## Background
A contractor washes solar farms and large roofs, runs its own machines and pays for their repairs. Crews with poles are slow and have to walk beside the glass. It needs a tracked solar panel cleaning robot: battery-powered, driven by radio, washing with water and turning brushes.

## Goals
- Wash at least 2,500 m² an hour, in strips at least 1.25 m wide, on outward and return runs without turning round.
- Work on slopes up to 20 degrees, and stay put there if power fails.
- Stop by itself before it tips over the edge of the array.
- Pass 15 mm steps between modules without adjustment.
- Run 3 hours on a charge at 48 V, with a mean draw of 380 W.
- Come apart by hand, so that two people can lift the body on to the array.

## Constraints
- Mean pressure under the tracks: at most 5.4 kPa, the modules' snow rating.
- Whole robot: at most 80 kg, 1.75 m wide (the trailer) and 350 mm high (its rack).
- Water comes through a 12 mm supply hose at 3 to 6 bar; use at most 10 litres a minute at 3 bar. The filled hose weighs 3 kg and loads the robot with 30 N.
- A safety rope may pull 600 N along the robot or 1,200 N across it. Lifting points bear twice the robot's weight. A hand may lean on the washing gear with 100 N.
- Outdoors and wet; metal in the sun reaches 65 °C. Electric units to IP65.
- Volume: 200 a year. Works cost: at most €7,000. All tooling together: at most €12,000.
- The maker is a sheet-metal and machining shop. It does no moulding, and its tumbling drum takes only small pieces; larger ones are deburred by hand.

The designer's answer:

## What the glass and the rack allow

The glass sets the tracks. At the full 80 kg, two tracks 90 mm wide with 890 mm between axles press with 785 N / (2 × 90 × 890 mm²) = 4.9 kPa. Tracks 60 mm wide would give 7.3 and fail. Six rollers a side hold each belt down between its end pulleys.

The rack keeps everything low. I hang a folded tub between two 6 mm side frames, with battery, control box and drives inside. A 30 × 60 slotted profile bridges the frames, helped by two cross ties and the end panels. The lowest screw heads are 18 mm above the glass, so a 15 mm step passes under the body.

## Washing both ways

With one brush head, the tracks would mark the washed glass on every second run, or the robot would have to turn round. I put a head at each end. Each has a 130 × 1,400 mm roller brush. The heads are the same, turned half round, except that the rear one carries a rubber scraper and the front one a bristle skirt.

Putting the brush motor in line with its roller is simplest, but the motor is 146 mm long. With 8 mm end plates and a 25 mm coupling the robot becomes 1,428 + 2 × 179 = 1,786 mm wide, over the trailer's limit. A roller 40 mm shorter would fit, but the motors would still stand 193 mm beyond the bristles, which keeps them off the glass beside a wall; a belt drive needs only 76. So the motor lies behind the roller and drives it by a toothed belt in a 48 mm case.

The motor gives 0.57 N m × 7 × 1.5 × 0.9 = 5.4 N m at the brush. If the head, about 10 kg, rests wholly on its bristles, they carry some 90 N; at a friction of 0.5 and 65 mm radius that asks 2.9 N m. The rated torque is 83 N at the bristles. Spread along the 40 × 1.5 aluminium tube, it bows the roller about 1.3 mm (5FL³/384EI) and tilts its ends by 10 minutes of arc, and by some 25 at the motor's peak of 13 N m. A plain ball bearing takes 10 at most, so the ends run in self-aligning ones.

Each head floats on two hooks over acetal spools. It can rise 10 degrees, which lifts the brush 33 mm. Wing screws set the bristles' pressure, and a plunger in each arm keeps the hook on. Pull two plungers, part four plugs and the head comes off without tools.

## Driving and holding on a wet slope

At 80 kg on 20 degrees, with the hose's 30 N, each track pulls (268 + 30) / 2 = 149 N. At the pulley's 63.7 mm pitch radius that is 9.5 N m. A 200 W motor through a 30:1 planetary gearbox gives 0.64 × 30 × 0.8 = 15 N m at 100 rpm, and 38 at its peak; the gearbox is good for 40. Turning adds to that, but only up to the grip: at a friction of 0.5 a track slips at 0.5 × 785 × cos 20° / 2 = 184 N, or 11.7 N m. Dry glass that grips at 0.8 could ask for 18.8, over the rating, so long turns there will heat the motors.

A pulley on the gearbox's own shaft would save parts, but the belt would then load the gearbox bearings, and the operator would pay for gearboxes. I give the pulley a stainless shaft with a bearing on each side of it. At the peak the belt pulls 38 / 0.0637 = 600 N: about 250 on the inner bearing and 350 on the outer, with the belt's pretension on top. A jaw coupling passes only torque. A spring-applied 1 N m brake on the motor's tail holds 30 N m at the pulley, three times the need.

The right drive sits at the rear and the left one at the front, so one track unit, turned half round, serves both sides. Opposite each drive, the idler slides 22 mm inward, enough for the belt's guide rib to pass both pulleys.

Heat matters in the rollers, where steel bearings sit in aluminium. Between 20 and 65 °C a 28 mm seat grows about 0.016 mm more than the ring, so I make it 0.025 tight.

## Keeping the hose out from under the tracks

A hose dragged from the body is run over on every return. I carry it on a boom that swivels on top. The farthest corner of the robot lies within 1.19 m of the swivel, and the boom's inlet is at 1.44 m, so the hose falls clear all round. The hose loads the swivel with 30 N × 1.44 m = 43 N m; over two bearings 40 mm apart that is about 1,080 N each. The spindle is hollow and a rotary union on top feeds the water down through it. A twin valve sends water to either head. Twelve nozzles of 0.8 mm pass about 8 litres a minute at 3 bar.

## Folded, sawn and turned

A mould for a 710 × 929 mm cover would cost several times the whole tooling allowance. At 200 a year I laser-cut and fold the tub, cover, panels and hoods from 5052 sheet, 1.2 to 2 mm thick, which bends and welds well. The pieces too large for the drum get their edges brushed in the flat, to 0.3 mm. Frames, rails and end plates are laser-cut 6061 plate, with the locating holes routed or drilled afterwards. Housings, shafts and stubs are turned; the swivel's base is milled.

The tooling money goes into two extrusion dies, for spoked 6063 bar from which the pulleys and rollers are cut. The voids save about 3 kg over solid webs.

Rope and handles must not pull on thin sheet. Ears on the side frames, each backed by a second 6 mm plate, rise through notches in the cover, and a tie joins each opposite pair. Each folding handle is screwed through the cover to a 3 mm bracket that leads down to the side frame.

I buy the belts, motors, gearboxes, brakes, sealed stainless bearings, brushes, battery, drivers and plugs. The electronics sit in one sealed box, and all fifteen leads end in plugs on it. Leads and a water hose cross to each head in loose loops. The tub round the units is drained, not sealed.

## Building and mending

The panels go on the tub, the bridge through it, then the control box and the ties. Each drive is built on the bench and screwed to its side frame as one; the frame gets its ear plates, rollers and idler and joins the bridge. Belts and outer rails follow, then battery, swivel, valve, hoses, cover and boom. The heads hook on last.

For the battery, the boom is swung to the rear and the hatch opened. To change a brush, the clamps are slackened and the idle end plate comes off; the roller then slides off its drive stub with the belt case shut.

## What the figures say

- **Output:** met at full speed, in strips 1.4 m wide against the 1.25 asked. 1.4 m × 40 m/min × 60 = 3,360 m² an hour, both ways, which leaves a quarter for overlaps and changes of row. Above 15 degrees the downhill speed limit of 24 m/min eats into that. It is about the least that still reaches the goal: with 40 up the robot averages 30, or 2,520 m² an hour, with nothing left for overlaps. On arrays above 15 degrees that are washed up and down, the goal is therefore missed: strips that overlap by 50 mm give 1.35 × 30 × 60 = 2,430 m² an hour, less the changes of row. To reach it, the limit must rise past 25 m/min, by what the changes of row take. Whether it can stays open until the grip is measured.
- **Slope:** the torque is met. Grip is to be tested, since the wet tracks need a friction of 0.4 to hold robot and hose. That is with all the weight on them. If the bristles carried both heads wholly, it would be 298 / (737 − 180) = 0.54, and the stops below would lengthen too, so the grip must be measured with the heads at their working setting.
- **Edge:** to be tested. The sensors sit 605 mm ahead of the middle. Down 20 degrees at 40 m/min and a friction of 0.5, with the hose pulling too, the robot would stop in about 330 mm. At 0.45, which still holds it at rest, the slide alone would take about 610 mm and it would go over. Up to 15 degrees it still stops in about 230 mm at that grip. Above that the controller holds the downhill speed to 24 m/min, at some cost in output: the slide then takes 610 × (24 / 40)² = 220 mm. With a grip below about 0.43 it would go over even so. The grip must therefore be measured before release, and the limit lowered if it falls short.
- **Steps:** met, with 18 mm under the body and, at the working setting, bristles 5 mm into the glass, 24 under the belt cases. A head let down 5 degrees would leave only 13 there. The wing screws' lugs therefore sit low enough to land on the arms at 3 degrees down: 29 − 188 × sin 3° leaves 19 mm.
- **Running time:** 1,200 Wh / 380 W = 3.2 hours, but only with a new battery run flat, and if the mean draw holds. Three hours take 95% of its capacity, so it needs a larger one unless its maker warrants 1,140 Wh usable as it ages. With all four motors at their rating it would be under 1.6.
- **Mass:** I budgeted 61 kg and the parts add up to about 70. That meets the 80, but it spends half of my margin. The heads come off by hand, and two people then lift about 50.
- **Pressure:** met, 4.5 kPa mean at 70 kg with the hose's 30 N, against 5.4.
- **Size:** met, 1,551 mm wide and 306 high, against 1,750 and 350.
- **Water:** 8 litres a minute by nozzle area, of the 10 allowed, to be tested. For the supply's 6 bar, boom hose, union, fittings and nozzles are rated at 10; the valve, panel couplings and the 8 and 10 mm hoses still need a rating.
- **Rope:** the sideways pull bends an ear over the 27 mm down to its tie. In a single plate that would be 1,200 × 27 / 189 mm³ = 171 MPa, against a yield of 240. A 2 g catch at 70 kg would be 1,370 N and 196 MPa. That is too close to yield for the part that keeps the robot from falling on someone, so each ear has a second 6 mm plate, from the eye to below the tie, which halves the stress to 86 MPa, and to 98 in the catch. The 600 N along the robot act in the plates' plane: 600 × 19 / 3,170 mm³ = 4 MPa. To be tested, as are the handles (350 N on each of four posts) and the hand on the hood.
- **IP65:** the bought units and plugs are rated for it. The joints we make, at the box's sockets and between gearbox, motor and brake, have yet to pass a water jet.
- **Heat:** met in the bearings, once bonded. For battery and electronics it isn't shown: their temperature under a cover at 65 °C must be measured and held against their makers' limits. The press fits alone would do only at nominal sizes in the rollers and idlers, whose bearing seats are then still 0.009 mm tight at 65 °C; the loosest R7 seats would let go. In the boom's hub the 47 mm seats are 0.020 tight and open by 0.027. A shoulder between the bearings would still hold the hub, but their outer rings could creep. The outer rings in hub, rollers and idlers are therefore bonded in with a bearing retaining compound, which grips the ring as the seat warms: the 0.007 mm that would open in the hub asks some 2.5 MPa of the bond, and it bears several times that; to renew one, the fitter has to warm the seat.
- **Cost:** not costed, tooling included. Both sums, against €7,000 and €12,000, are due before release.

Two things will annoy the fitters: the inner belt tensioners are reached through the gap between tub and frame, and the brakes have no hand release.

To the buyer: the tracks' grip on wet glass is not yet measured. That holds up the release, since the downhill speed limit rests on it. With the limit as it stands, arrays above 15 degrees that are washed up and down fall short of your 2,500 m² an hour. If the grip bars a higher limit, the tread has to change.

design.py (build123d, millimetres) builds the pieces and their assembly, and ends with product, the parts list, where each made piece names the folder of its shop programs. Its other words: bodies: what moves as one, the first standing still; joins: how the copies of a body hold; joints: a tree, each at 0 in the pose drawn; stops: copies that meet at the end of a range; couples: gears, screws, belts and cables; rolls: how it runs on the floor; cables: drawn only; order: each copy with the way it comes from, and how far; show: about six seconds of the product at work; along: threaded on before the wire is fixed; yearly: how many are made in a year; spec: the ratings, loads, sizes and flows of such a product; drives: what moves each axis; tools: tool points with their payload. Part 1 of 5:

FILE: design.py
"""Tracked solar panel cleaning robot: two tracks, two floating brush heads and a swivelling hose boom."""

import math

from build123d import *


# ---- Materials ----
SHEET, PLATE, PROFILE, AXLE = "aluminium 5052-H32", "aluminium 6061-T6", "aluminium 6063-T6", "aluminium 7075-T6"
SHAFT, STAINLESS, ACETAL, RUBBER = "stainless steel 303", "stainless steel 304", "acetal (POM)", "rubber EPDM"

# ---- Standard parts ----
CLEAR = {3: 3.4, 4: 4.5, 5: 5.5, 6: 6.6, 8: 8.5, 10: 10.5}  # clearance holes
PITCH = {3: 0.5, 4: 0.7, 5: 0.8, 6: 1, 8: 1.25, 10: 1.5, 12: 1.75}  # metric coarse
G18, G14 = 9.73, 13.16  # pipe threads G1/8 and G1/4, ISO 228
PITCH |= {G18: 0.907, G14: 1.337}
CORE = {3: 2.5, 4: 3.3, 5: 4.2, 6: 5, 8: 6.8, 10: 8.5, 12: 10.2, G18: 8.8, G14: 11.8}  # tap drills
BEARINGS = {2202: (15, 35, 14, 20), 6001: (12, 28, 8, 17.1), 6002: (15, 32, 9, 20.4), 6004: (20, 42, 12, 27), 6005: (25, 47, 12, 32)}  # bore, outside, width, inner ring
CIRCLIPS = {  # DIN 471: groove, thickness, groove width, lug, back, plier hole, gap, lug width
    12: (11.5, 1, 1.1, 3.3, 1.8, 1.7, 3.3, 3.4),
    15: (14.3, 1, 1.1, 3.6, 2.2, 1.7, 3.3, 3.4),
    20: (19, 1.2, 1.3, 4, 2.6, 2, 3.6, 4),
    25: (23.9, 1.2, 1.3, 4.4, 3, 2, 4.2, 4),
}
BORE_CLIPS = {35: (37, 1.5, 1.6, 5.4, 3.4, 2.5, 6.6), 42: (44.5, 1.75, 1.85, 5.9, 4.1, 2.5, 7.1)}  # DIN 472: the same
KEYWAYS = {4: (2.5, 1.8), 5: (3, 2.3), 6: (3.5, 2.8)}  # DIN 6885: depth in the shaft, in the hub
CLINCH_HOLE, STANDOFF_HOLE = {4: 5.4, 5: 6.4}, {3: 4.2, 5: 7.1}  # self-clinching nuts and standoffs
LEAD = 0.5  # lead-in chamfer
EDGE_BREAK = 0.3  # on sheets too large to tumble, which are brushed in the flat
SEAT_PRESS, JOURNAL_PRESS = 0.02, 0.01  # a bearing's turning ring is tight: in aluminium (N7), on a shaft (k5)
ROLLER_PRESS, IDLER_PRESS = 0.025, 0.034  # their aluminium seats grow 0.016 and 0.024 more than the rings at 65 C, and at nominal sizes stay tight to 80 C (R7)
SLIP, BEARING_FLOAT = 0.01, 2  # its standing ring slides (g6, H7); the drive shaft's outer bearing floats so far each way
RAW_GAP, SPIGOT_PLAY = 0.2, 0.05  # round a raw tube, and round a spigot that locates
CORD, O_GROOVE = 1.5, (2, 1.15)  # O-rings, and their grooves' width and depth

# ---- Light slotted profile 30 x 60, slot 8 ----
PROFILE_W, PROFILE_H, SLOT_AT, SLOT_LIP = 30, 60, 15, 1.8
SLOT_HALF = [(4.1, 0), (4.1, SLOT_LIP), (8.5, SLOT_LIP), (8.5, 5.6), (4.8, 9.3)]  # across, deep
PROFILE_VOID, CORNER_VOID = [(13.7, 5.2), (8.9, 5.2), (4.8, 9.3)], 3.9
PROFILE_TAP = 24  # M8 in each core hole

# ---- Track unit: x across the robot, y along it, heights from the axles ----
AXLE_Z, WHEELBASE = 71, 890
AXLE_Y = WHEELBASE / 2
TRACK_X, TRACK_W = 405, 90
TRACK_PITCH, TRACK_TEETH, TRACK_LAND, TRACK_BACK = 10, 40, 0.92, 1.08  # T10; land and back from the pitch line
TRACK_TOOTH = [(1.75, 2.5), (2.65, 0)]
TRACK_R = TRACK_PITCH * TRACK_TEETH / math.tau
TRACK_TIP_R = TRACK_R - TRACK_LAND - TRACK_TOOTH[0][1]
RIB_W, RIB_H = 10, 4  # guide rib above the teeth
TREAD_DEPTH, TREAD_ACROSS = 1.5, 5
TREAD_SEAM = (5, 0.8, 2)  # the butt joint of the rubber face: behind the front axle, width, depth
PULLEY_R, PULLEY_CUP_R, PULLEY_WEB = 62.65, 58, 32
PULLEY_BLANK, PULLEY_CORE, PULLEY_SPOKES = 133.4, 17, (6, 4, 25, 53.5)  # spokes: count, width, inner and outer radius
PULLEY_GAP = [(3, 0), (1.95, 2.7)]  # half a tooth gap: across, deep
GUIDE_W, GUIDE_PLAY = 11, 0.5
FRAME_X, FRAME_T, FRAME_LOW, FRAME_HIGH = 344, 6, -49, 89
FRAME_OUT = FRAME_X + FRAME_T
FRAME_WINDOWS = [(0, 6, 80, 86), (119, -21, 80, 32), (129, 37, 60, 36), (237, 9, 80, 92), (349, -21, 66, 32)]  # y to both sides, z, length, height: a web rises from each roller to the top chord
ARM_END, ARM_TOP, ARM_ROOT_LOW, ARM_END_LOW = 610, 39, -31, -6
ARM_NECK, ARM_BLEND = 494, 30  # where the frame's leaning end runs into the arm, and the radius there
RAIL_X, RAIL_T, RAIL_H, RAIL_NOSE = 459, 6, 60, 13
RAIL_SLOTS, RAIL_SLOT = (-292, -180, -60, 60, 180, 292), (86, 16)
SPACER_YS, SPACER_Z, SPACER_D = (-350, -120, 120, 350), 7, 15
SPACER_SPIGOT = (11, 4)  # it lines the rail and its bearing up with the frame
SPAN = RAIL_X - FRAME_OUT
ROLLER_YS, ROLLER_D, ROLLER_W = (-296, -178, -59, 59, 178, 296), 70, 80
ROLLER_Z = ROLLER_D / 2 - TRACK_TIP_R
ROLLER_CUP_D, ROLLER_WEB, ROLLER_AXLE_D = 66, 24, 16
ROLLER_BLANK, ROLLER_CORE, ROLLER_SPOKES = 72, 22, (5, 2.5, 16.5, 29)  # spoked like the pulleys
SLACKEN, TIGHTEN, JOURNAL_D, JOURNAL_L = 22, 5, 16, 12  # the idler's travel inward (the guide rib passes both pulleys from 20.1), and outward
AXLE_WASHER = (17, 30, 3)  # ISO 7089 M16, between each shoulder of the idler axle and its slot
COLLAR_D, COLLAR_L, COLLAR_RECESS = 26, 20, 8
END_TAP, AXLE_TAP = 17, 21  # M8 in the ends of spacers and roller axles, and of the idler axles and ties
JACK_Y, JACK_BLOCK, JACK_SCREWS = -402, (15, 35, 20), 11  # block along y, z, x; its screws above and below
GEARBOX_X, GEARBOX_D, GEARBOX_L, GEARBOX_PCD = 245, 60, 70, 52
GEARBOX_PILOT, GEARBOX_SHAFT, GEARBOX_SHAFT_L = (40, 3), 14, 35  # the face of a size 60 planetary gearbox (PLE60)
MOTOR_FLANGE, MOTOR_PCD, MOTOR_L, BRAKE_L, BRAKE_PCD = 60, 70, 85, 29, 48
MOTOR_LEAD_X, BRAKE_LEAD_X, LEAD_BOSS = 102, 72, 40
DRIVE_HOUSING_D, DRIVE_SPIGOT_D, DRIVE_BEARING_X, SEAL = 64, 40, 325, (25, 35, 7)
ADAPTOR_T, ADAPTOR_SPIGOT, ADAPTOR_BORE = 7, 2, 38
DRIVE_HOUSING_X = GEARBOX_X + ADAPTOR_T
DRIVE_WAIST, DRIVE_WAIST_D, DRIVE_COUNTERBORE, DRIVE_TAP = (7, 57), 46, (9.5, 5.5), 12
COUPLING_D, COUPLING_HUB, COUPLING_GAP, COUPLING_SCREW = 40, 25, 16, 7  # a jaw coupling of size 19; each set screw stands so far from its hub's back
COUPLING_X = GEARBOX_X + GEARBOX_SHAFT_L - COUPLING_HUB
SHAFT_END, SHAFT_KEY_L = 18, 22  # its 6 x 6 key bears 42 MPa at the rated torque, 83 under the brake
BRAKE_RING = 38  # the O-ring between brake and motor
SHAFT_X = COUPLING_X + COUPLING_HUB + COUPLING_GAP
ACCESS_X = SHAFT_X + COUPLING_HUB - COUPLING_SCREW  # a hexagon key reaches the set screw through a hole under the housing, which a screw then shuts
HOUSING_D, HOUSING_FLANGE, HOUSING_BOSS_D, HOUSING_BOSS_L, HOUSING_PCD, HOUSING_SUNK = 56, 6, 38, 10, 47, 4
HOUSED_Z = HOUSING_SUNK - HOUSING_FLANGE  # where its bearing begins, from the flange's seat
EYE_Y, EYE_Z, EYE_R, EYE_HOLE = 345, 106, 20, 16  # ears for the safety rope rise through the cover's notches, so that it leads clear of cover and hoods
EAR_FOOT = 65  # a second plate backs each ear from inside, from the eye past the tie to a screw at this height
TIE_Z, TIE_D, TIE_WALL = 87, 14, 4  # a tube from ear to ear: both frames share a pull across them, and don't twist
LASHING_AT, LASHING_LEAN, LASHING_PITCH, LASHING_T = (526, 19), 35, 25, 1.5
LASHING_SCREWS = [(LASHING_AT[0] + s * LASHING_PITCH / 2 * math.cos(math.radians(LASHING_LEAN)), LASHING_AT[1] - s * LASHING_PITCH / 2 * math.sin(math.radians(LASHING_LEAN))) for s in (-1, 1)]

# ---- Body ----
PANEL_Y, PANEL_T, PANEL_LOW, PANEL_KNEE, PANEL_LEAN, PANEL_SLANT = 484, 2, 21, 128, 20, 64
PANEL_RELIEF = 0.5  # from its edges to the bends of ears and foot
PANEL_HALF = FRAME_X - 2 * PANEL_T - PANEL_RELIEF
PANEL_EAR, PANEL_EAR_H, PANEL_EAR_SCREW, PANEL_EAR_PITCH, PANEL_EAR_Z = 26, 52, 16, 32, 78
PANEL_FOOT, FLOOR_SCREW_XS, FLOOR_SCREW_Y = 28, (-200, 0, 200), 467
FITTING_UP = 24  # from the knee, up the slant
SENSOR_PLUG_X, MOTOR_PLUG_X, WATER_X, AERIAL_X, BUTTON_X, STOP_X = 141, 85, -85, 32, -195, -248
TUB_HALF, TUB_T, TUB_TOP, TUB_LIP, TUB_RETURN = 286, 1.5, 193.5, 64, 12  # the return stiffens the lip, which the cover lies on
TUB_LOW = PANEL_LOW + PANEL_T
TUB_FLOOR = TUB_LOW + TUB_T
TUB_END = PANEL_Y - PANEL_T - 2 * TUB_T
TAB_X, TAB_Z, TAB_H = 274, 116, 20
TUB_WINDOWS, TUB_WINDOW_H, TUB_WINDOW_Z = [(-292, 160), (-102, 176), (150, 150), (312, 134)], 104, 88  # y, length
FLOOR_WINDOWS = [(310, 190), (350, 216)]  # under the battery tray and the control box
TUB_SLOT = (68, 16)  # in the wall under each of the cover's notches
DRAIN_D, DRAINS = 10, [(x, y) for x in (-245, 245) for y in (-360, 32, 360)]
SWIVEL_Y, BRIDGE_Z = 32, 135
COVER_T, COVER_FLAT, COVER_HALF, COVER_FALL, COVER_END = 1.5, 292, 355, 25, 462
COVER_Z = TUB_TOP + COVER_T
COVER_SCREWS = [(x, y) for x in (-236, 236) for y in (-345, 345)]
DRIP_HALF, DRIP_OUT, DRIP_DROP = 280, 4.5, 10  # the lips that lead the cover's water over the end panels
NOTCH_X, NOTCH_W, WINDOW = 286, 46, (158, 84)
NOSE_T, NOSE_MIDDLE, NOSE_SIDE, NOSE_STUDS = 1.2, 90, 38, [(x, -432) for x in (-180, 0, 180)]  # flush studs under the paint
HINGE_X, HINGE_Y, HINGE_PITCH, HINGE_H = 122, -34, 25, 5.5
HATCH_W, HATCH_L, HATCH_GAP, HATCH_OPEN = 392, 313, 1, 100
HATCH_Y = HINGE_Y - (HATCH_GAP + HATCH_L) / 2
LEDGE, LEDGE_T, LEDGE_Y = (340, 30), 3, -353
LATCH_X, LATCH_Y, LATCH_CUT, LATCH_TRAVEL = 111, -306, (22, 38), 7
HANDLE_X, HANDLE_PITCH, HANDLE_REACH, HANDLE_Z, HANDLE_RISE = 272, 120, 30, 11, 75  # a bail stops short of upright, and falls back under the boom's path
STAY_T, STAY_HALF, STAY_LEG, STAY_BAR, STAY_SCREW_Z = 3, 94, 28, 16, 112  # the bracket from each handle to its side frame
STAY_LINE = [(FRAME_X, STAY_SCREW_Z - 9), (FRAME_X, STAY_SCREW_Z + 16), (HANDLE_X + 16, TUB_TOP), (HANDLE_X - 12, TUB_TOP)]
STAY_SCREW_YS = (STAY_LEG / 2 - STAY_HALF, STAY_HALF - STAY_LEG / 2)
WRENCH_Y, WRENCH_Z, WRENCH_CLIPS = -99, 11, [(-32, 0, 0), (32, 0, 0), (0, -90, 90)]
BATTERY, BATTERY_Y, TRAY_L, TRAY_H = (320, 200, 110), -190, 354, 26
TRAY_FLARE, TRAY_TAB = (12, 17), 60  # out and up: walls and end tabs lead the battery home; half a tab's width
TRAY_SCREWS = [(x * (TRAY_L / 2 - 8), y) for x in (-1, 1) for y in (-82, 82)]
STRAP_X, STRAP_W, STRAP_Z = -90, 25, 16
FUSE_BOX, FUSE_AT = (44, 26, 36), (40, -54)  # under the hatch

# ---- Control box, from its middle ----
BOX, BOX_Y, BOX_WALL, BOX_BOSS, SOCKET_Z = (400, 260, 74), 235, 1.5, 9, 44
BOX_FEET = [(x, y) for x in (-193, 193) for y in (-30, 30)]
BOX_POSTS = [(x, y) for x in (-125, 125) for y in (-108, 108)]
LID_SCREWS = [(x, y) for x in (-190, 190) for y in (-120, 120)]
GEAR_PLATE, GEAR_PLATE_T, GEAR_WINDOW = (366, 228), 1.5, (116, 90)
BOARD, BOARD_T, BOARD_RISE = (150, 104), 1.6, 8.5
BOARD_HOLES = [(x, y) for x in (-70, 70) for y in (-22, 22)]
DRIVER_AT = (125, 74)
MODULES = {  # length, width, height, places on the gear plate
    "Motor driver": (76, 54, 22, [(x * DRIVER_AT[0], y * DRIVER_AT[1]) for x in (-1, 1) for y in (-1, 1)]),
    "Converter": (64, 44, 22, [(-132, 18)]),
    "Receiver": (44, 26, 12, [(-132, -26)]),
    "Inertial sensor": (30, 24, 10, [(0, 85)]),
    "Contactor": (40, 34, 34, [(114, 24)]),
    "Distribution block": (46, 24, 24, [(114, -24)]),
    "Precharge relay": (18, 30, 30, [(159, 0)]),
}
EAR = 7  # a module's screws stand this far beyond its ends
CONNECTORS = {"Motor": 20, "Supply": 20, "Sensor": 16, "Button": 16, "Aerial": 16}  # the threads of their sockets
SOCKETS = {  # each lead's connector, its x, and its wall: 1 is the rear one
    "front travel": ("Motor", -160, -1),
    "front brake": ("Sensor", -124, -1),
    "front sensor a": ("Sensor", -90, -1),
    "front aerial": ("Aerial", -56, -1),
    "supply": ("Supply", -20, -1),
    "valve": ("Sensor", 16, -1),
    "front sensor b": ("Sensor", 50, -1),
    "buttons": ("Button", 84, -1),
    "front brush": ("Motor", 120, -1),
    "rear travel": ("Motor", 160, -1),
    "rear brake": ("Sensor", 46, 1),
    "rear sensor a": ("Sensor", 10, 1),
    "rear brush": ("Motor", -30, 1),
    "rear aerial": ("Aerial", -70, 1),
    "rear sensor b": ("Sensor", -160, 1),
}
BOARD_PLUGS = {"brake": (62, 44), "sensor a": (37, 44), "sensor b": (12, 44), "travel": (55, 28), "brush": (-55, 28)}  # again in pairs, turned half round
SINGLE_PLUGS = {"valve": (14, -44), "stop": (62, -44), "supply": (-66, 0), "coil": (66, 0), "receiver": (-28, -28), "inertial": (-14, 44), "precharge": (66, -12), "volts": (30, 20)}

# ---- Swivel and boom, from the swivel's axis ----
BASE_Z = BRIDGE_Z + PROFILE_W / 2
BASE, BASE_FOOT, BASE_CORNER, BASE_SCREW_X, TUNNEL = (84, 72, 58), (152, 8), 4, 62, (68, 36)
BASE_TOP = BASE_Z + BASE[2]
SPINDLE_LOW, SPINDLE_TOP, SPINDLE_COLLAR, SPINDLE_PRESS, PORT_THREAD = 182, 268, 4, 0.05, 12
HUB_D, HUB_LOW, HUB_TOP, HUB_RECESS, HUB_SEAT_R = 76, 210, 272, (68, 8), 33
SWIVEL_BEARINGS = (BASE_TOP + SPINDLE_COLLAR, 252)  # tight in the hub; they slide on to the spindle
SWIVEL_SPACER = (25.2, 30, SWIVEL_BEARINGS[1] - SWIVEL_BEARINGS[0] - BEARINGS[6005][2])  # between their inner rings: bore, outside, length
BOOM_Z, BOOM_D, BOOM_WALL, BOOM_END = 244, 35, 1.5, 1402
PLUG_COLLAR, PLUG_L, PLUG_FLOOR, PLUG_BORE, BOOM_SCREW = 8, 70, 17, 18, 42
HUB_POCKET = BOOM_D + 0.1
BOOM_ROOT = HUB_SEAT_R + PLUG_COLLAR
BOOM_SLOT, BOOM_SLOT_AT = (72, 16), 402
UNION_D, UNION_TOP, UNION_PORT_Z, UNION_FLAT = 50, 306, 290, 23
DRIVER_PIN, DRIVER_PIN_L, DRIVER_PIN_R, DRIVER_PIN_SUNK = 4, 20, 28, 7  # it turns the union's cap with the boom
HOSE_D, HOSE_BORE, HOSE_DROP, HOSE_BEND = 12, 8, 388, 36
TIP_L, TIP_COLLAR, TIP_RECESS, TIP_THREAD, TIP_SCREW, TIP_TAP = 46, 3, (25, 8), 10, 25, 5.5
INLET_END, INLET_SEAT = 1442, BOOM_END + TIP_COLLAR - TIP_RECESS[1]
ELBOW_Z, VALVE_X, VALVE, VALVE_SCREW = SPINDLE_LOW - 16.5, 160, (44, 50, 34), 30

# ---- Brush head, from the brush's axis: y outward; the drive is at -x ----
BRUSH_Y, BRUSH_D, BRUSH_L, BRUSH_CORE_D, BRUSH_ROWS = 738, 130, 1400, 48, 18
BRUSH_Z = BRUSH_D / 2
BRUSH_PLAY, BRUSH_TUBE_D, BRUSH_BARE = 1, 40, 18  # at each collar; the tube's ends are bare and slit, and the last tufts lean out over them
CLAMP_D, CLAMP_W, CLAMP_SLIT, CLAMP_LUGS, CLAMP_SCREW, CLAMP_WAY = 46, 12, 3, 20, 26, 11  # it draws the tube tight on its stub; the key's way through the tufts
STUB_D, STUB_L, STUB_COLLAR_D, STUB_COLLAR_L, STUB_BORE, STUB_BORE_L = 37, 32, 42, 3, 32, 31
STUB_PIN, STUB_PIN_AT = 6, 18  # behind the clamp
BRUSH_HOUSING_D, BRUSH_FLANGE, BRUSH_BOSS_D, BRUSH_BOSS_L, BRUSH_PCD = 58, 8, 41, 12, 50  # for a self-aligning bearing, which follows the roller as it bows
BRUSH_BEARING_Z = -4  # where that begins, from the flange's seat
BEAM_L, BEAM_Y, BEAM_Z, END_PLATE_T = 1428, -87, 19, 8
BEAM_FACE, BEAM_BACK, BEAM_TOP = BEAM_Y - PROFILE_W / 2, BEAM_Y + PROFILE_W / 2, BEAM_Z + PROFILE_H / 2
SLOT_ZS = (BEAM_Z - SLOT_AT, BEAM_Z + SLOT_AT)
PIVOT, PLUNGER, FLOAT = (-188, 7), (-144, 27), 10
SINK, BACKED_OUT = 3, 892  # degrees that a head can be let down, and that its wing screws turn for it
SPOOL_D, SPOOL_FLANGE_D, SPOOL_L, SPOOL_BORE, PLUNGER_PIN = 14, 20, 11.9, 10.1, 6
BRACKET_X, BRACKET_T, BRACKET_TOP, LUG = FRAME_OUT + 2, 6, 53.9, (24, 60)  # so high, the lugs land on the arms when a head has sunk by SINK
LEAD_WAY, PLUNGER_GAP = 24, 0.8  # the window that the leads' plugs pass, and the gap from the plunger's body to the bracket
HOOK_NOSE, HOOK_MOUTH, HOOK_THROAT, HOOK_BEVEL = 16, 24, 5, (2, 15)  # the flared mouth; depth and angle of the nose's bevels
FOOT_PIN = (4, 8)  # it sets each bracket's place along the beam
SPOOL_CONE = (0.4, BRACKET_X - FRAME_OUT - 0.5)  # the collar's height at its rim and at its root
BRACKET_MID = BRACKET_X + BRACKET_T / 2
FOOT_W, FOOT_T, FOOT_SCREW, WING_SCREW_X = 52, 4, 18, FRAME_X + FRAME_T / 2
HOOD_L, HOOD_T, HOOD_TOP = 1424, 1.2, 91
HOOD_LINE = [(108, -3), (94, 45), (58, HOOD_TOP), (-59, HOOD_TOP), (BEAM_BACK, 47), (BEAM_BACK, 7)]
HOOD_SLOT_XS, HOOD_SLOT = (-564, -351, -138, 138, 351, 564), (160, 40)
HOOD_BOLT_XS, HOOD_BOLT_WAY = (-520, -280, 0, 280, 520), 10
HOOD_BACKING, HOOD_RETURN = 16, 8  # the hood runs on behind the blade
HOOD_RIB_T, HOOD_RIB_R, RIB_LEG, RIB_SCREWS = 3, 72, (-48, -12), [(-59, -3), (-59, 31)]  # the corner of the leg that is screwed to the end plate
BAR_Y, BAR_Z, BAR_D, BAR_WALL, BAR_L = 42, 78.8, 16, 1.5, 1380
NOZZLE_PITCH, NOZZLE_LEANS = 210, (22, 12, 22)  # degrees outward of straight down, from the middle out: 22 wets the glass, 12 the bristles
NOZZLES = [(s * (i + 0.5) * NOZZLE_PITCH, lean) for s in (-1, 1) for i, lean in enumerate(NOZZLE_LEANS)]
NOZZLE_COLLAR, NOZZLE_SEAT, NOZZLE_HOLE = (20.4, 16), 14, 5
CLIP_XS, CLIP_REACH = (-460, 0, 460), 17
FEED_X, FEED_BLOCK, FEED_FACE, FEED_SCREWS = -243, (45, 90, 22), -34, (34, 54)
FEED_HOLE, FEED_THREAD, FEED_TAP, FEED_DRILLED, FEED_WAIST = 8, 10, 11, 54, (16, 36)
BACKUP_T, GLAND_LEAD = 1.3, (1.2, 30)  # the block's glands are open to its ends: the O-rings pass the bar's holes unsqueezed, and go in last; length and angle of the lead-in
GLAND_D, GLAND_L = BAR_D + 2 * O_GROOVE[1], O_GROOVE[0] + BACKUP_T
GLAND_MOUTH = GLAND_D + 2 * GLAND_LEAD[0] * math.tan(math.radians(GLAND_LEAD[1]))
GLAND_PLATE, GLAND_T, GLAND_SCREWS, GLAND_TAP = (28, 22), 1.5, [(-10.5, -7.5), (10.5, 7.5)], 8
FEED_PIN_L, FEED_PIN_END = 12, 5  # a hollow pin in the feed hole sets the bar's place and aim
BAR_PLUG, BAR_PLUG_RING, BAR_PLUG_SCREW = (18, 4), 14, 6  # the plug's spigot and head, and how deep its O-ring and screw lie
BAR_MOUTH = (14, 9.5)  # each end is drilled out, so that the O-ring passes the screw's hole free
BAR_LEAD, BAR_BREAK = (3, 20), 0.6  # length and angle of the plug's taper, which leads the feed's O-rings on to the bar; the holes' broken edges
HANGER_XS, HANGER_W, HANGER_T, HANGER_HIGH, HANGER_LOW = (-654, -142, 142, 654), 16, 2, 37, -7
SKIRT_T, SKIRT_H, SCRAPER_H, STRIP = 3, 55, 62, (10, 3)
STRIP_SCREW_XS = (-526, -398, -270, 0, 270, 398, 526)  # from inside, between the hangers
BELT_PITCH, BELT_W, BELT_TEETH, BELT_CENTRES, BELT_LAND, BELT_BACK = 5, 15, (30, 20), 162.305, 0.572, 1.168  # HTD 5M, 450 long
BELT_TOOTH = [(0.58, 1.942), (1.069, 1.608), (1.436, 0.969), (1.8, 0)]
DRIVE_RISE, PULLEY_OFF = 13, 5
CASE_R, CASE_W, CASE_T, CASE_LID_T, CASE_LEG = 36, 48, 1.5, 2, 150
CASE_POSTS, CAP_D, CAP_PCD = (40, 124), 46, 34
MOTOR_COVER_X, MOTOR_COVER_R, MOTOR_COVER_SCREWS = 560, 38, (572, 700)
LEAD_SLOT = (8, 12)  # depth to the grommet's centre, and width
SENSOR_X, SENSOR_Y, SENSOR, SENSOR_PITCH, SENSOR_PLATE = 442, -133, (30, 30, 40), 22, (40, 78, 3)
GRIP_PITCH, GRIP_REACH, SADDLE_XS = 132, 51, (-398, -137, 137, 398)

UP, DOWN, RIGHT, LEFT, REAR, FRONT = (0, 0, 1), (0, 0, -1), (1, 0, 0), (-1, 0, 0), (0, 1, 0), (0, -1, 0)
ON, UNDER = (Align.CENTER, Align.CENTER, Align.MIN), (Align.CENTER, Align.CENTER, Align.MAX)
CUT = Mode.SUBTRACT
BOTH = (-1, 1)


# ======== Sketches and features that several pieces share ========
def at(x, y, z, way=UP, across=None):
    """A place whose z axis points along way."""
    return Plane((x, y, z), x_dir=across or (REAR if abs(way[0]) > 0.9 else RIGHT), z_dir=way).location


def polar(r, degrees):
    return r * math.cos(math.radians(degrees)), r * math.sin(math.radians(degrees))


def bolt_circle(pcd, count=4, start=45, centre=(0, 0)):
    return [(centre[0] + x, centre[1] + y) for x, y in (polar(pcd / 2, start + k * 360 / count) for k in range(count))]


def grid(dx, dy, centre=(0, 0)):
    return [(centre[0] + i * dx / 2, centre[1] + j * dy / 2) for i in BOTH for j in BOTH]


def outline(points, plane=Plane.XY, radius=0):
    with BuildSketch(plane) as sketch:
        with BuildLine():
            Polyline(*points, close=True)
        make_face()
        if radius:
            fillet(sketch.vertices(), radius)
    return sketch.sketch


def lathe(points):
    """Half a section through (radius, z) points, to be revolved about z."""
    return outline(points, Plane.XZ)


def stepped(start, *steps, lead=LEAD):
    """Half the section of a solid shaft: each step is (diameter, where it ends), with its outer corners chamfered."""
    points, before = [(0, start)], 0
    for (d, end), (after, _) in zip(steps, [*steps[1:], (0, 0)]):
        points += [(d / 2 - lead, start), (d / 2, start + lead)] if d - before > 3 * lead else [(d / 2, start)]
        points += [(d / 2, end - lead), (d / 2 - lead, end)] if d - after > 3 * lead else [(d / 2, end)]
        start, before = end, d
    return lathe([*points, (0, start)])


def bored(start, *steps):
    """Half the section of a stepped bore, with a lead-in at each mouth."""
    points = [(0, start), (steps[0][0] / 2 + LEAD, start), (steps[0][0] / 2, start + LEAD)]
    for (d, end), (after, _) in zip(steps, steps[1:]):
        points += [(d / 2, end), (after / 2, end)]
    d, end = steps[-1]
    return lathe([*points, (d / 2, end - LEAD), (d / 2 + LEAD, end), (0, end)])


def beside(points, t):
    """The line that runs t to the left of a bent line."""
    ways = [(Vector(b) - Vector(a)).normalized() for a, b in zip(points, points[1:])]
    left = [Vector(-w.Y, w.X) for w in ways]
    return [Vector(p) + (a + b) * (t / (1 + a.dot(b))) for p, a, b in zip(points, [left[0], *left], [*left, left[-1]])]


def folded(points, t, plane, radii=None):
    """The section of a sheet with one face on the points and its metal to their left; inside radii are t unless given."""
    near, far = [Vector(p) for p in points], beside(points, t)
    with BuildSketch(plane) as sketch:
        with BuildLine():
            Polyline(*near, *far[::-1], close=True)
        make_face()
        for k, r in enumerate(radii or [t] * (len(points) - 2), 1):
            turns_left = (near[k] - near[k - 1]).cross(near[k + 1] - near[k]).Z > 0
            for corner, radius in ((near[k], r + t * turns_left), (far[k], r + t * (not turns_left))):
                fillet(sketch.vertices().sort_by_distance(corner)[0], radius)
    return sketch.sketch


def break_edges(sheet, t, size, how=chamfer, open_hole=0):
    """The cut edges on both faces of a sheet. Round holes take screws, nuts and spigots and keep their edge, except those of the diameter open_hole."""
    normals = {}
    for face in sheet.faces():
        for edge in face.edges():
            normals.setdefault(edge, []).append(face.normal_at(edge @ 0.5))
    sharp = [e for e, n in normals.items() if n[0].dot(n[-1]) < 0.9 and abs(e.length - t) > 0.02]
    if size:
        how([e for e in sharp if not e.is_closed or abs(2 * e.radius - open_hole) < 0.01], size)


def drill(places, d, depth=None):
    """Holes down each place's z axis; through the piece if no depth is given."""
    with Locations(*places):
        Cylinder(d / 2, depth, align=UNDER, mode=CUT) if depth else Hole(d / 2)


def blind_hole(places, d, depth):
    """Holes that end in the drill's point."""
    with BuildPart(mode=Mode.PRIVATE) as hole:
        revolve(lathe([(0, 0), (d / 2, 0), (d / 2, -depth), (0, -depth - 0.3 * d)]), Axis.Z)
    with Locations(*places):
        add(hole.part, mode=CUT)


def broken_hole(place, d, depth, edge):
    """A hole whose edge a countersink has broken."""
    with BuildPart(mode=Mode.PRIVATE) as hole:
        revolve(lathe([(0, 1), (d / 2 + edge + 1, 1), (d / 2, -edge), (d / 2, -depth), (0, -depth)]), Axis.Z)
    with Locations(place):
        add(hole.part, mode=CUT)


def tap(places, d, length):
    """Blind tapped holes, drilled three pitches deeper than their thread."""
    deep, r = length + round(3 * PITCH[d]), CORE[d] / 2
    with BuildPart(mode=Mode.PRIVATE) as hole:
        revolve(lathe([(0, 0), (d / 2, 0), (d / 2, -length), (r, -length), (r, -deep), (0, -deep - 0.6 * r)]), Axis.Z)
    with Locations(*places):
        add(hole.part, mode=CUT)


def slots(plane, places, length, width, depth, turn=0):
    with BuildSketch(plane) as sketch:
        with Locations(*places):
            SlotOverall(length, width, rotation=turn)
    extrude(sketch.sketch, -depth, mode=CUT)


def ring_groove(z, width, floor_d, top_d):
    revolve(lathe([(floor_d / 2, z), (top_d / 2, z), (top_d / 2, z + width), (floor_d / 2, z + width)]), Axis.Z, mode=CUT)


def clip_groove(d, z, side=1):
    """The groove of a DIN 471 circlip that bears on a face at z and lies to that side of it."""
    floor, _, width, *_ = CIRCLIPS[d]
    ring_groove(z if side > 0 else z - width, width, floor, d + 1)


def bore_clip_groove(d, z):
    """The groove of a DIN 472 circlip that lies under a face at z."""
    top, _, width, *_ = BORE_CLIPS[d]
    ring_groove(z - width, width, d - 1, top)


def shaft_keyway(d, z, width, length):
    """A DIN 6885 keyway on the +x side."""
    slots(Plane.YZ.offset(d / 2), [(0, z)], length, width, KEYWAYS[width][0], 90)


def hub_keyway(d, width, length):
    reach = d / 2 + KEYWAYS[width][1]
    with Locations((reach / 2, 0, 0)):
        Box(reach, width, 2 * length, mode=CUT)


def hexagon(af, z, height, mode=Mode.ADD):
    with BuildSketch(Plane.XY.offset(z)) as sketch:
        RegularPolygon(af / 2, 6, major_radius=False)
    extrude(sketch.sketch, height, mode=mode)


def rounded(size, radius, z, height, centre=(0, 0), mode=Mode.ADD):
    with BuildSketch(Plane.XY.offset(z)) as sketch:
        with Locations(centre):
            RectangleRounded(*size[:2], radius)
    extrude(sketch.sketch, height, mode=mode)


def profile_section():
    with BuildSketch(mode=Mode.PRIVATE) as slot:
        add(outline([(-deep, across) for across, deep in SLOT_HALF] + [(-deep, -across) for across, deep in SLOT_HALF[::-1]]))
    half = PROFILE_VOID + [(-x, y) for x, y in PROFILE_VOID[::-1]]
    with BuildSketch() as section:
        RectangleRounded(PROFILE_W, PROFILE_H, 2)
        with Locations(*[Pos(0, s * SLOT_AT) * Rot(0, 0, turn) * Pos(PROFILE_W / 2, 0) for s in BOTH for turn in (0, 180, 90 * s)]):
            add(slot.sketch, mode=CUT)
        add(outline(half + [(-x, -y) for x, y in half]), mode=CUT)
        with Locations((0, -SLOT_AT), (0, SLOT_AT)):
            Circle(CORE[8] / 2, mode=CUT)
        with GridLocations(PROFILE_W - 6.5, PROFILE_H - 6.5, 2, 2):
            RectangleRounded(CORNER_VOID, CORNER_VOID, 0.8, mode=CUT)
    return section.sketch


def tapped_profile(length):
    """A length of the profile along z, tapped M8 at both ends."""
    extrude(profile_section(), length / 2, both=True)
    drill([at(0, s * SLOT_AT, end * length / 2, (0, 0, end)) for s in BOTH for end in BOTH], 8, PROFILE_TAP)


def belt_point(s, h, pitch, teeth, centres):
    """The point s along a belt, clockwise from the top of the first pulley, and h outside its pitch line."""
    r1, r2 = (n * pitch / math.tau for n in teeth)
    a = math.asin((r1 - r2) / centres)
    run, wrap = centres * math.cos(a), r2 * (math.pi - 2 * a)
    s %= 2 * run + wrap + r1 * (math.pi + 2 * a)
    if s < run:
        return (r1 + h) * math.sin(a) + s * math.cos(a), (r1 + h) * math.cos(a) - s * math.sin(a)
    if s < run + wrap:
        t = math.pi / 2 - a - (s - run) / r2
        return centres + (r2 + h) * math.cos(t), (r2 + h) * math.sin(t)
    if (s := s - run - wrap) < run:
        return centres + (r2 + h) * math.sin(a) - s * math.cos(a), -(r2 + h) * math.cos(a) - s * math.sin(a)
    t = a - math.pi / 2 - (s - run) / r1
    return (r1 + h) * math.cos(t), (r1 + h) * math.sin(t)


def belt_teeth(tooth, land, count, *loop):
    """The toothed face of a belt, as a closed line."""
    half = [(u, -land - deep) for u, deep in tooth]
    return Wire.make_polygon([belt_point(k * loop[0] + u, h, *loop) for k in range(count) for u, h in [(-u, h) for u, h in half[::-1]] + half])


def belt_loop(h, pitch, teeth, centres):
    """A smooth line h outside a belt's pitch line."""
    r1, r2 = (n * pitch / math.tau + h for n in teeth)
    a = math.asin((r1 - r2) / centres)
    (x1, y1), (x2, y2) = (r1 * math.sin(a), r1 * math.cos(a)), (centres + r2 * math.sin(a), r2 * math.cos(a))
    with BuildLine() as loop:
        Line((x1, y1), (x2, y2))
        ThreePointArc((x2, y2), (centres + r2, 0), (x2, -y2))
        Line((x2, -y2), (x1, -y1))
        ThreePointArc((x1, -y1), (-r1, 0), (x1, y1))
    return loop.wire()


TRACK_LOOP = (TRACK_PITCH, (TRACK_TEETH, TRACK_TEETH), WHEELBASE)
TRACK_COUNT = TRACK_TEETH + 2 * WHEELBASE // TRACK_PITCH
BELT_LOOP = (BELT_PITCH, BELT_TEETH, BELT_CENTRES)


def on_arm(point, end):
    """A point of the head, on the side frame's arm at that end."""
    return end * (BRUSH_Y + point[0]), BRUSH_Z + point[1] - AXLE_Z


# ======== Track unit ========
def idler_slot(t):
    slots(Plane.XY.offset(t), [((SLACKEN - TIGHTEN) / 2 - AXLE_Y, 0)], JOURNAL_D + SLACKEN + TIGHTEN, JOURNAL_D + 0.3, t)


def make_side_frame(edge_break=EDGE_BREAK):
    root = PANEL_Y - PANEL_T
    half = [(root, FRAME_LOW), (root, ARM_ROOT_LOW), (ARM_END, ARM_END_LOW), (ARM_END, ARM_TOP), (ARM_NECK, ARM_TOP), (COVER_END, FRAME_HIGH)]
    with BuildPart() as frame:
        with BuildSketch() as plate:
            add(outline(half + [(-y, z) for y, z in half[::-1]]))
            fillet([v for v in plate.vertices() if round(abs(v.X)) != ARM_NECK], 5)
            fillet([v for v in plate.vertices() if round(abs(v.X)) == ARM_NECK], ARM_BLEND)
            with Locations(*[(end * EYE_Y, FRAME_HIGH) for end in BOTH]):
                SlotCenterToCenter(2 * (EYE_Z - FRAME_HIGH), 2 * EYE_R, rotation=90)
            fillet([v for v in plate.vertices() if abs(v.Y - FRAME_HIGH) < 0.01 and abs(v.X) < EYE_Y + 2 * EYE_R], 8)
        extrude(amount=FRAME_T, dir=UP)
        for y, z, *size in FRAME_WINDOWS:
            for end in BOTH:
                rounded(size, 15, 0, FRAME_T, (end * y, z), CUT)
        idler_slot(FRAME_T)
        drill([(AXLE_Y, 0)], DRIVE_SPIGOT_D)
        drill(bolt_circle(GEARBOX_PCD, 4, 0, (AXLE_Y, 0)) + [(y, STAY_SCREW_Z - AXLE_Z) for y in STAY_SCREW_YS] + [(end * EYE_Y, EAR_FOOT) for end in BOTH], CLEAR[5])
        drill([(y, ROLLER_Z) for y in ROLLER_YS] + [(end * EYE_Y, TIE_Z) for end in BOTH], CLEAR[8])
        drill([(y, SPACER_Z) for y in SPACER_YS], SPACER_SPIGOT[0])
        drill([(end * SWIVEL_Y + s * SLOT_AT, BRIDGE_Z - AXLE_Z) for end in BOTH for s in BOTH], CLEAR[8])  # one pair serves on each side
        drill([(JACK_Y, s * JACK_SCREWS) for s in BOTH], 5)
        drill(grid(2 * (PANEL_Y + PANEL_EAR_SCREW), PANEL_EAR_PITCH, (0, PANEL_EAR_Z - AXLE_Z)), 6)
        drill([(end * EYE_Y, EYE_Z) for end in BOTH], EYE_HOLE)
        drill([(end * y, z) for y, z in LASHING_SCREWS for end in BOTH], 4)
        drill([on_arm(PIVOT, end) for end in BOTH], 8)
        drill([on_arm(PLUNGER, end) for end in BOTH], 12)  # M12 x 1.5
        break_edges(frame, FRAME_T, edge_break, open_hole=EYE_HOLE)
    return frame.part


def make_ear_plate():
    """It doubles an ear of the side frame; y is the height from the axles."""
    with BuildPart() as plate:
        with BuildSketch():
            with Locations((0, (EYE_Z + EAR_FOOT) / 2)):
                SlotCenterToCenter(EYE_Z - EAR_FOOT, 2 * EYE_R, rotation=90)
        extrude(amount=FRAME_T)
        drill([(0, EYE_Z)], EYE_HOLE)
        drill([(0, TIE_Z)], CLEAR[8])
        drill([(0, EAR_FOOT)], 5)
    return plate.part


def make_cross_tie():
    half = FRAME_X - FRAME_T  # between the ear plates
    with BuildPart() as tie:
        with BuildSketch():
            Circle(TIE_D / 2)
            Circle(TIE_D / 2 - TIE_WALL, mode=CUT)
        extrude(amount=half, both=True)
        tap([at(0, 0, end * half, (0, 0, end)) for end in BOTH], 8, AXLE_TAP)
    return tie.part


def make_outer_rail(edge_break=EDGE_BREAK):
    with BuildPart() as rail:
        with BuildSketch():
            with Locations((-RAIL_NOSE / 2, 0)):
                SlotCenterToCenter(WHEELBASE + RAIL_NOSE, RAIL_H)
        extrude(amount=RAIL_T)
        slots(Plane.XY.offset(RAIL_T), [(y, 0) for y in RAIL_SLOTS], *RAIL_SLOT, RAIL_T)
        idler_slot(RAIL_T)
        drill([(AXLE_Y, 0)], HOUSING_BOSS_D)
        drill(bolt_circle(HOUSING_PCD, centre=(AXLE_Y, 0)), CLEAR[4])
        drill([(y, SPACER_Z) for y in SPACER_YS], SPACER_SPIGOT[0])
        drill([(JACK_Y, s * JACK_SCREWS) for s in BOTH], 5)
        break_edges(rail, RAIL_T, edge_break)
    return rail.part


def make_rail_spacer():
    d, length = SPACER_SPIGOT
    with BuildPart() as spacer:
        revolve(stepped(-length, (d - SPIGOT_PLAY, 0), (SPACER_D, SPAN), (d - SPIGOT_PLAY, SPAN + length), lead=0.3), Axis.Z)
        tap([at(0, 0, -length, DOWN), at(0, 0, SPAN + length)], 8, END_TAP + length)
    return spacer.part


def spoked_section(blank, core, spokes):
    """The extrusions from which pulleys and rollers are turned."""
    count, width, hub, rim = spokes
    with BuildSketch(mode=Mode.PRIVATE) as voids:
        Circle(rim)
        Circle(hub, mode=CUT)
        with PolarLocations(blank / 4, count):
            Rectangle(blank / 2, width, mode=CUT)
        fillet(voids.vertices(), 0.75 * width)
    with BuildSketch() as section:
        Circle(blank / 2)
        add(voids.sketch, mode=CUT)
        Circle(core / 2, mode=CUT)
    return section.sketch


def track_pulley(*bore):
    """T10, 40 teeth."""
    (mouth, _), (floor, deep) = PULLEY_GAP
    extrude(spoked_section(PULLEY_BLANK, PULLEY_CORE, PULLEY_SPOKES), TRACK_W / 2, both=True)
    Cylinder(PULLEY_R, TRACK_W, mode=Mode.INTERSECT)
    with BuildSketch(mode=Mode.PRIVATE) as gaps:
        with PolarLocations(PULLEY_R, TRACK_TEETH):
            Polygon((-deep, -floor), (deep, floor - 2 * mouth), (deep, 2 * mouth - floor), (-deep, floor), align=None)
    extrude(gaps.sketch, TRACK_W / 2, both=True, mode=CUT)
    revolve(bored(-TRACK_W / 2, (2 * PULLEY_CUP_R, -PULLEY_WEB / 2), *bore, (2 * PULLEY_CUP_R, TRACK_W / 2)), Axis.Z, mode=CUT)
    ring_groove(-GUIDE_W / 2, GUIDE_W, 2 * round(TRACK_TIP_R - RIB_H - GUIDE_PLAY, 1), 2 * PULLEY_R + 2)


def make_drive_pulley():
    with BuildPart() as pulley:
        track_pulley((20, PULLEY_WEB / 2))
        hub_keyway(20, 6, PULLEY_WEB)
    return pulley.part


def make_idler_pulley():
    _, seat, width, _ = BEARINGS[6004]
    with BuildPart() as pulley:
        track_pulley((seat - IDLER_PRESS, width - PULLEY_WEB / 2), (seat - 6, PULLEY_WEB / 2 - width), (seat - IDLER_PRESS, PULLEY_WEB / 2))
    return pulley.part


def make_idler_axle():
    middle, washer = TRACK_X - FRAME_OUT, AXLE_WASHER[2]
    with BuildPart() as axle:
        revolve(stepped(-JOURNAL_L, (JOURNAL_D, washer), (20 - SLIP, SPAN - washer), (JOURNAL_D, SPAN + JOURNAL_L)), Axis.Z)
        for side in BOTH:
            clip_groove(20, middle + side * PULLEY_WEB / 2, side)
        tap([at(0, 0, -JOURNAL_L, DOWN), at(0, 0, SPAN + JOURNAL_L)], 8, AXLE_TAP)
    return axle.part


def make_axle_collar():
    with BuildPart() as collar:
        revolve(stepped(0, (COLLAR_D, COLLAR_L)), Axis.Z)
        revolve(bored(0, (JOURNAL_D + 0.2, COLLAR_RECESS), (CLEAR[8], COLLAR_L)), Axis.Z, mode=CUT)
    return collar.part


def make_jack_block():
    with BuildPart() as block:
        Box(*JACK_BLOCK, align=ON)
        drill([(0, s * JACK_SCREWS) for s in BOTH], CLEAR[5])
        drill([at(0, 0, JACK_BLOCK[2] / 2, RIGHT)], 8)
    return block.part


def make_roller():
    _, seat, width, _ = BEARINGS[6001]
    web = ROLLER_WEB / 2
    with BuildPart() as roller:
        extrude(spoked_section(ROLLER_BLANK, ROLLER_CORE, ROLLER_SPOKES), ROLLER_W / 2, both=True)
        revolve(stepped(-ROLLER_W / 2, (ROLLER_D, ROLLER_W / 2)), Axis.Z, mode=Mode.INTERSECT)
        revolve(bored(-ROLLER_W / 2, (ROLLER_CUP_D, -web), (seat - ROLLER_PRESS, width - web), (seat - 4, web - width), (seat - ROLLER_PRESS, web), (ROLLER_CUP_D, ROLLER_W / 2)), Axis.Z, mode=CUT)
        ring_groove(-GUIDE_W / 2, GUIDE_W, ROLLER_D - 2 * (RIB_H + GUIDE_PLAY), ROLLER_D + 2)
    return roller.part


def make_roller_axle():
    shoulder = TRACK_X - FRAME_OUT - ROLLER_WEB / 2
    with BuildPart() as axle:
        revolve(stepped(0, (ROLLER_AXLE_D, shoulder), (12 - SLIP, shoulder + ROLLER_WEB + 4)), Axis.Z)
        clip_groove(12, shoulder + ROLLER_WEB)
        tap([at(0, 0, 0, DOWN)], 8, END_TAP)
    return axle.part


def make_drive_housing():
    _, seat, width, _ = BEARINGS[6004]
    length, bearing = FRAME_OUT - DRIVE_HOUSING_X, DRIVE_BEARING_X - DRIVE_HOUSING_X
    with BuildPart() as housing:
        revolve(stepped(0, (DRIVE_HOUSING_D, length - FRAME_T), (DRIVE_SPIGOT_D - SPIGOT_PLAY, length)), Axis.Z)
        ring_groove(DRIVE_WAIST[0], DRIVE_WAIST[1] - DRIVE_WAIST[0], DRIVE_WAIST_D, DRIVE_HOUSING_D + 1)
        revolve(bored(0, (seat + SLIP, bearing + width), (30, length - SEAL[2]), (SEAL[1], length)), Axis.Z, mode=CUT)
        bore_clip_groove(seat, bearing)
        drill(bolt_circle(GEARBOX_PCD), CLEAR[5])
        drill([(x, y, length - FRAME_T) for x, y in bolt_circle(GEARBOX_PCD)], *DRIVE_COUNTERBORE)
        tap([(x, y, length - FRAME_T) for x, y in bolt_circle(GEARBOX_PCD, 4, 0)], 5, DRIVE_TAP)
        drill([at(0, -DRIVE_HOUSING_D / 2, ACCESS_X - DRIVE_HOUSING_X, FRONT)], 5, DRIVE_HOUSING_D / 2)
    return housing.part


def make_gearbox_adaptor():
    """It centres the gearbox's pilot on the housing's bearing seat."""
    pilot, depth = GEARBOX_PILOT
    with BuildPart() as adaptor:
        revolve(stepped(0, (DRIVE_HOUSING_D, ADAPTOR_T), (BEARINGS[6004][1] - SPIGOT_PLAY, ADAPTOR_T + ADAPTOR_SPIGOT)), Axis.Z)
        revolve(bored(0, (pilot, depth + 0.5), (ADAPTOR_BORE, ADAPTOR_T + ADAPTOR_SPIGOT)), Axis.Z, mode=CUT)
        drill(bolt_circle(GEARBOX_PCD), CLEAR[5])
    return adaptor.part


SHAFT_KEY, PULLEY_KEY = COUPLING_HUB / 2, TRACK_X - SHAFT_X  # the keys' middles, from the shaft's inner end
SHAFT_KEYWAY = (SHAFT_KEY - 3, SHAFT_KEY_L + 6)  # middle and length: it runs out at the end, since the key won't pass the bearing; the spider shuts it

def make_drive_shaft():
    bearing, journal = DRIVE_BEARING_X - SHAFT_X, RAIL_X + HOUSED_Z - BEARING_FLOAT - SHAFT_X
    with BuildPart() as shaft:
        revolve(stepped(0, (SHAFT_END - SLIP, COUPLING_HUB), (20 + JOURNAL_PRESS, bearing + BEARINGS[6004][2]), (SEAL[0], PULLEY_KEY - PULLEY_WEB / 2), (19.98, journal), (15 + JOURNAL_PRESS, journal + 11)), Axis.Z)
        clip_groove(20, bearing, -1)
        clip_groove(20, PULLEY_KEY + PULLEY_WEB / 2)
        shaft_keyway(SHAFT_END, SHAFT_KEYWAY[0], 6, SHAFT_KEYWAY[1])
        shaft_keyway(20, PULLEY_KEY, 6, 28)
    return shaft.part


def make_bearing_housing():
    _, seat, width, _ = BEARINGS[6002]
    with BuildPart() as housing:
        revolve(stepped(-HOUSING_FLANGE, (HOUSING_D, 0), (HOUSING_BOSS_D - SPIGOT_PLAY, HOUSING_BOSS_L)), Axis.Z)
        revolve(bored(-HOUSING_FLANGE, (seat + SLIP, HOUSED_Z + width), (24, HOUSING_BOSS_L)), Axis.Z, mode=CUT)
        drill(bolt_circle(HOUSING_PCD), 4)
    return housing.part


def make_pivot_spool():
    """The coned collars of a pair of spools centre the head between them."""
    (rim, root), r = SPOOL_CONE, SPOOL_D / 2
    with BuildPart() as spool:
        revolve(lathe([(0, 0), (SPOOL_FLANGE_D / 2, 0), (SPOOL_FLANGE_D / 2, rim), (r, root), (r, SPOOL_L - 0.3), (r - 0.3, SPOOL_L), (0, SPOOL_L)]), Axis.Z)
        drill([(0, 0)], SPOOL_BORE)
    return spool.part


# ======== Body ========
PANEL_UP = Vector(0, -math.sin(math.radians(PANEL_LEAN)), math.cos(math.radians(PANEL_LEAN)))
PANEL_SLOPE = Plane((0, 0, PANEL_KNEE), x_dir=LEFT, z_dir=(0, PANEL_UP.Z, -PANEL_UP.Y))
PANEL_FITTINGS = [(-SENSOR_PLUG_X, 16), (SENSOR_PLUG_X, 16), (AERIAL_X, 16), (MOTOR_PLUG_X, 20), (WATER_X, 20)]  # x, thread
CONTROLS = [(BUTTON_X, 19), (STOP_X, 22)]


def on_slope(x, out=0):
    return PANEL_SLOPE.location * Pos(-x, FITTING_UP, out)


def end_panel(fittings):
    """Its outer face is y = 0."""
    top = PANEL_UP * PANEL_SLANT
    extrude(folded([(0, PANEL_LOW + 2 * PANEL_T + PANEL_RELIEF), (0, PANEL_KNEE), (top.Y, PANEL_KNEE + top.Z)], PANEL_T, Plane.YZ), PANEL_HALF, both=True)
    extrude(folded([(-PANEL_FOOT, PANEL_LOW), (0, PANEL_LOW), (0, PANEL_EAR_Z)], PANEL_T, Plane.YZ), TUB_HALF, both=True)
    ears = [(-FRAME_X, PANEL_EAR), (-FRAME_X, -PANEL_T), (FRAME_X, -PANEL_T), (FRAME_X, PANEL_EAR)]
    extrude(folded(ears, PANEL_T, Plane.XY.offset(PANEL_EAR_Z)), PANEL_EAR_H / 2, both=True)
    for s in BOTH:  # shoulders that follow the cover's fall
        corner = [(s * COVER_FLAT, PANEL_SLANT), (s * PANEL_HALF, PANEL_SLANT), (s * PANEL_HALF, PANEL_SLANT - (PANEL_HALF - COVER_FLAT) / 2)]
        extrude(outline(corner, PANEL_SLOPE), PANEL_T + 1, both=True, mode=CUT)
    for x, d in fittings:
        drill([on_slope(x)], d + 0.3, PANEL_T)
    drill([at(x, 0, TAB_Z, REAR) for x in (-TAB_X, 0, TAB_X)], CLEAR[5])
    drill([at(x, FLOOR_SCREW_Y - PANEL_Y, TUB_LOW) for x in FLOOR_SCREW_XS], CLEAR[5], PANEL_T)
    drill([at(0, PANEL_EAR_SCREW, PANEL_EAR_Z + s * PANEL_EAR_PITCH / 2, RIGHT) for s in BOTH], CLEAR[6])


def make_rear_panel(edge_break=EDGE_BREAK):
    with BuildPart() as panel:
        end_panel(PANEL_FITTINGS)
        break_edges(panel, PANEL_T, edge_break)
    return panel.part


def make_front_panel(edge_break=EDGE_BREAK):
    with BuildPart() as panel:
        end_panel(PANEL_FITTINGS + CONTROLS)
        break_edges(panel, PANEL_T, edge_break)
    return panel.part


FUSE_SCREWS = grid(FUSE_BOX[0] + 2 * EAR, 0, FUSE_AT)[::2]


def make_tub(edge_break=EDGE_BREAK):
    half = [(TUB_HALF, TUB_LOW), (TUB_HALF, TUB_TOP), (TUB_HALF - TUB_LIP, TUB_TOP), (TUB_HALF - TUB_LIP, TUB_TOP - TUB_RETURN)]
    tab_top, tab_low, lip_end = TAB_Z + TAB_H / 2, TAB_Z - TAB_H / 2, COVER_END - 8
    bay = AXLE_Y - LEAD_BOSS - 3
    with BuildPart() as tub:
        extrude(folded([(-x, z) for x, z in half[::-1]] + half, TUB_T, Plane.XZ), TUB_END, both=True)
        for end in BOTH:
            lean = [(TUB_END, tab_top), (TUB_END, TUB_TOP), (lip_end, TUB_TOP), (lip_end, TUB_TOP - TUB_RETURN)]
            way_in = [(bay, 2 * AXLE_Z - tab_low), (TUB_END, 2 * AXLE_Z - tab_low), (TUB_END, tab_low), (bay, tab_low)]  # for the travel drives
            for cut in (lean, way_in):
                extrude(outline([(end * y, z) for y, z in cut], Plane.YZ), TUB_HALF, both=True, mode=CUT)
            for s in BOTH:
                tab = [(s * x, end * y) for x, y in ((TUB_HALF, bay), (TUB_HALF, PANEL_Y - PANEL_T), (TAB_X - 10, PANEL_Y - PANEL_T))]
                extrude(folded(tab[:: s * end], TUB_T, Plane.XY.offset(TAB_Z)), TAB_H / 2, both=True)
        with BuildSketch(Plane.YZ):
            with Locations((SWIVEL_Y, BRIDGE_Z)):
                RectangleRounded(PROFILE_H + 2, PROFILE_W + 2, 2)
            for y, length in TUB_WINDOWS:
                with Locations((y, TUB_WINDOW_Z)):
                    RectangleRounded(length, TUB_WINDOW_H, 20)
            with Locations(*[(end * EYE_Y, AXLE_Z + TIE_Z) for end in BOTH]):
                SlotOverall(*TUB_SLOT)
        extrude(amount=TUB_HALF, both=True, mode=CUT)
        with Locations(*[(s * TUB_HALF, 0, TUB_TOP) for s in BOTH]):  # ways for the handles' brackets
            Box(2 * (TUB_HALF - STAY_LINE[-1][0] + 3), 2 * (STAY_HALF + 3), 6 * STAY_T, mode=CUT)
        for y, window in zip((BATTERY_Y, BOX_Y), FLOOR_WINDOWS):  # the tray and the control box close these
            rounded(window, 20, TUB_LOW, TUB_T, (0, y), CUT)
        drill([at(s * TAB_X, 0, TAB_Z, REAR) for s in BOTH], CLINCH_HOLE[5])
        drill([(x, end * FLOOR_SCREW_Y, TUB_FLOOR) for x in FLOOR_SCREW_XS for end in BOTH], CLINCH_HOLE[5], TUB_T)
        drill([(x, y, TUB_TOP) for x, y in COVER_SCREWS], CLINCH_HOLE[5], TUB_T)
        drill([(x, y, TUB_FLOOR) for x, y in FUSE_SCREWS], CLINCH_HOLE[4], TUB_T)
        drill([(x, BATTERY_Y + y, TUB_FLOOR) for x, y in TRAY_SCREWS] + [(x, BOX_Y + y, TUB_FLOOR) for x, y in BOX_FEET], CLEAR[5], TUB_T)
        drill([(x, y, TUB_FLOOR) for x, y in DRAINS], DRAIN_D, TUB_T)
        break_edges(tub, TUB_T, edge_break, open_hole=DRAIN_D)
    return tub.part


def make_bridge():
    with BuildPart() as bridge:
        tapped_profile(2 * FRAME_X)
    return bridge.part


COVER_EDGE = -(COVER_HALF - COVER_FLAT) * math.tan(math.radians(COVER_FALL))
COVER_LINE = [(COVER_HALF, COVER_EDGE), (COVER_FLAT, 0), (-COVER_FLAT, 0), (-COVER_HALF, COVER_EDGE)]


def hinge_screws(leaf):
    """The screws of the leaves on the cover (1) or on the hatch (-1)."""
    return [(x, HINGE_Y + leaf * HINGE_PITCH / 2) for x, _ in grid(HINGE_PITCH, 0, (-HINGE_X, 0))[::2] + grid(HINGE_PITCH, 0, (HINGE_X, 0))[::2]]


def make_cover(edge_break=EDGE_BREAK):
    with BuildPart() as cover:
        extrude(folded(COVER_LINE, COVER_T, Plane.XZ), COVER_END, both=True)
        for x, y in grid(2 * COVER_HALF, 2 * EYE_Y):  # notches for the side frames' ears
            rounded((2 * (COVER_HALF - NOTCH_X), NOTCH_W), 3, 0, 2 * COVER_EDGE, (x, y), CUT)
        fillet([e for e in cover.edges() if abs(e.center().X) > COVER_HALF - 1 and abs(e.length - COVER_T) < 0.01], 8)
        extrude(folded([(COVER_END + DRIP_OUT, -DRIP_DROP), (COVER_END + DRIP_OUT, 0), (COVER_END - DRIP_OUT, 0)], COVER_T, Plane.YZ), DRIP_HALF, both=True)
        rounded(WINDOW, 3, 0, -COVER_T, (0, SWIVEL_Y), CUT)
        rounded((HATCH_W + 2 * HATCH_GAP, HATCH_L + 2 * HATCH_GAP), 8 + HATCH_GAP, 0, -COVER_T, (0, HATCH_Y), CUT)
        drill(COVER_SCREWS, CLEAR[5])
        drill(hinge_screws(1) + grid(2 * HANDLE_X, HANDLE_PITCH) + NOSE_STUDS, CLEAR[4])
        break_edges(cover, COVER_T, edge_break)
    return cover.part
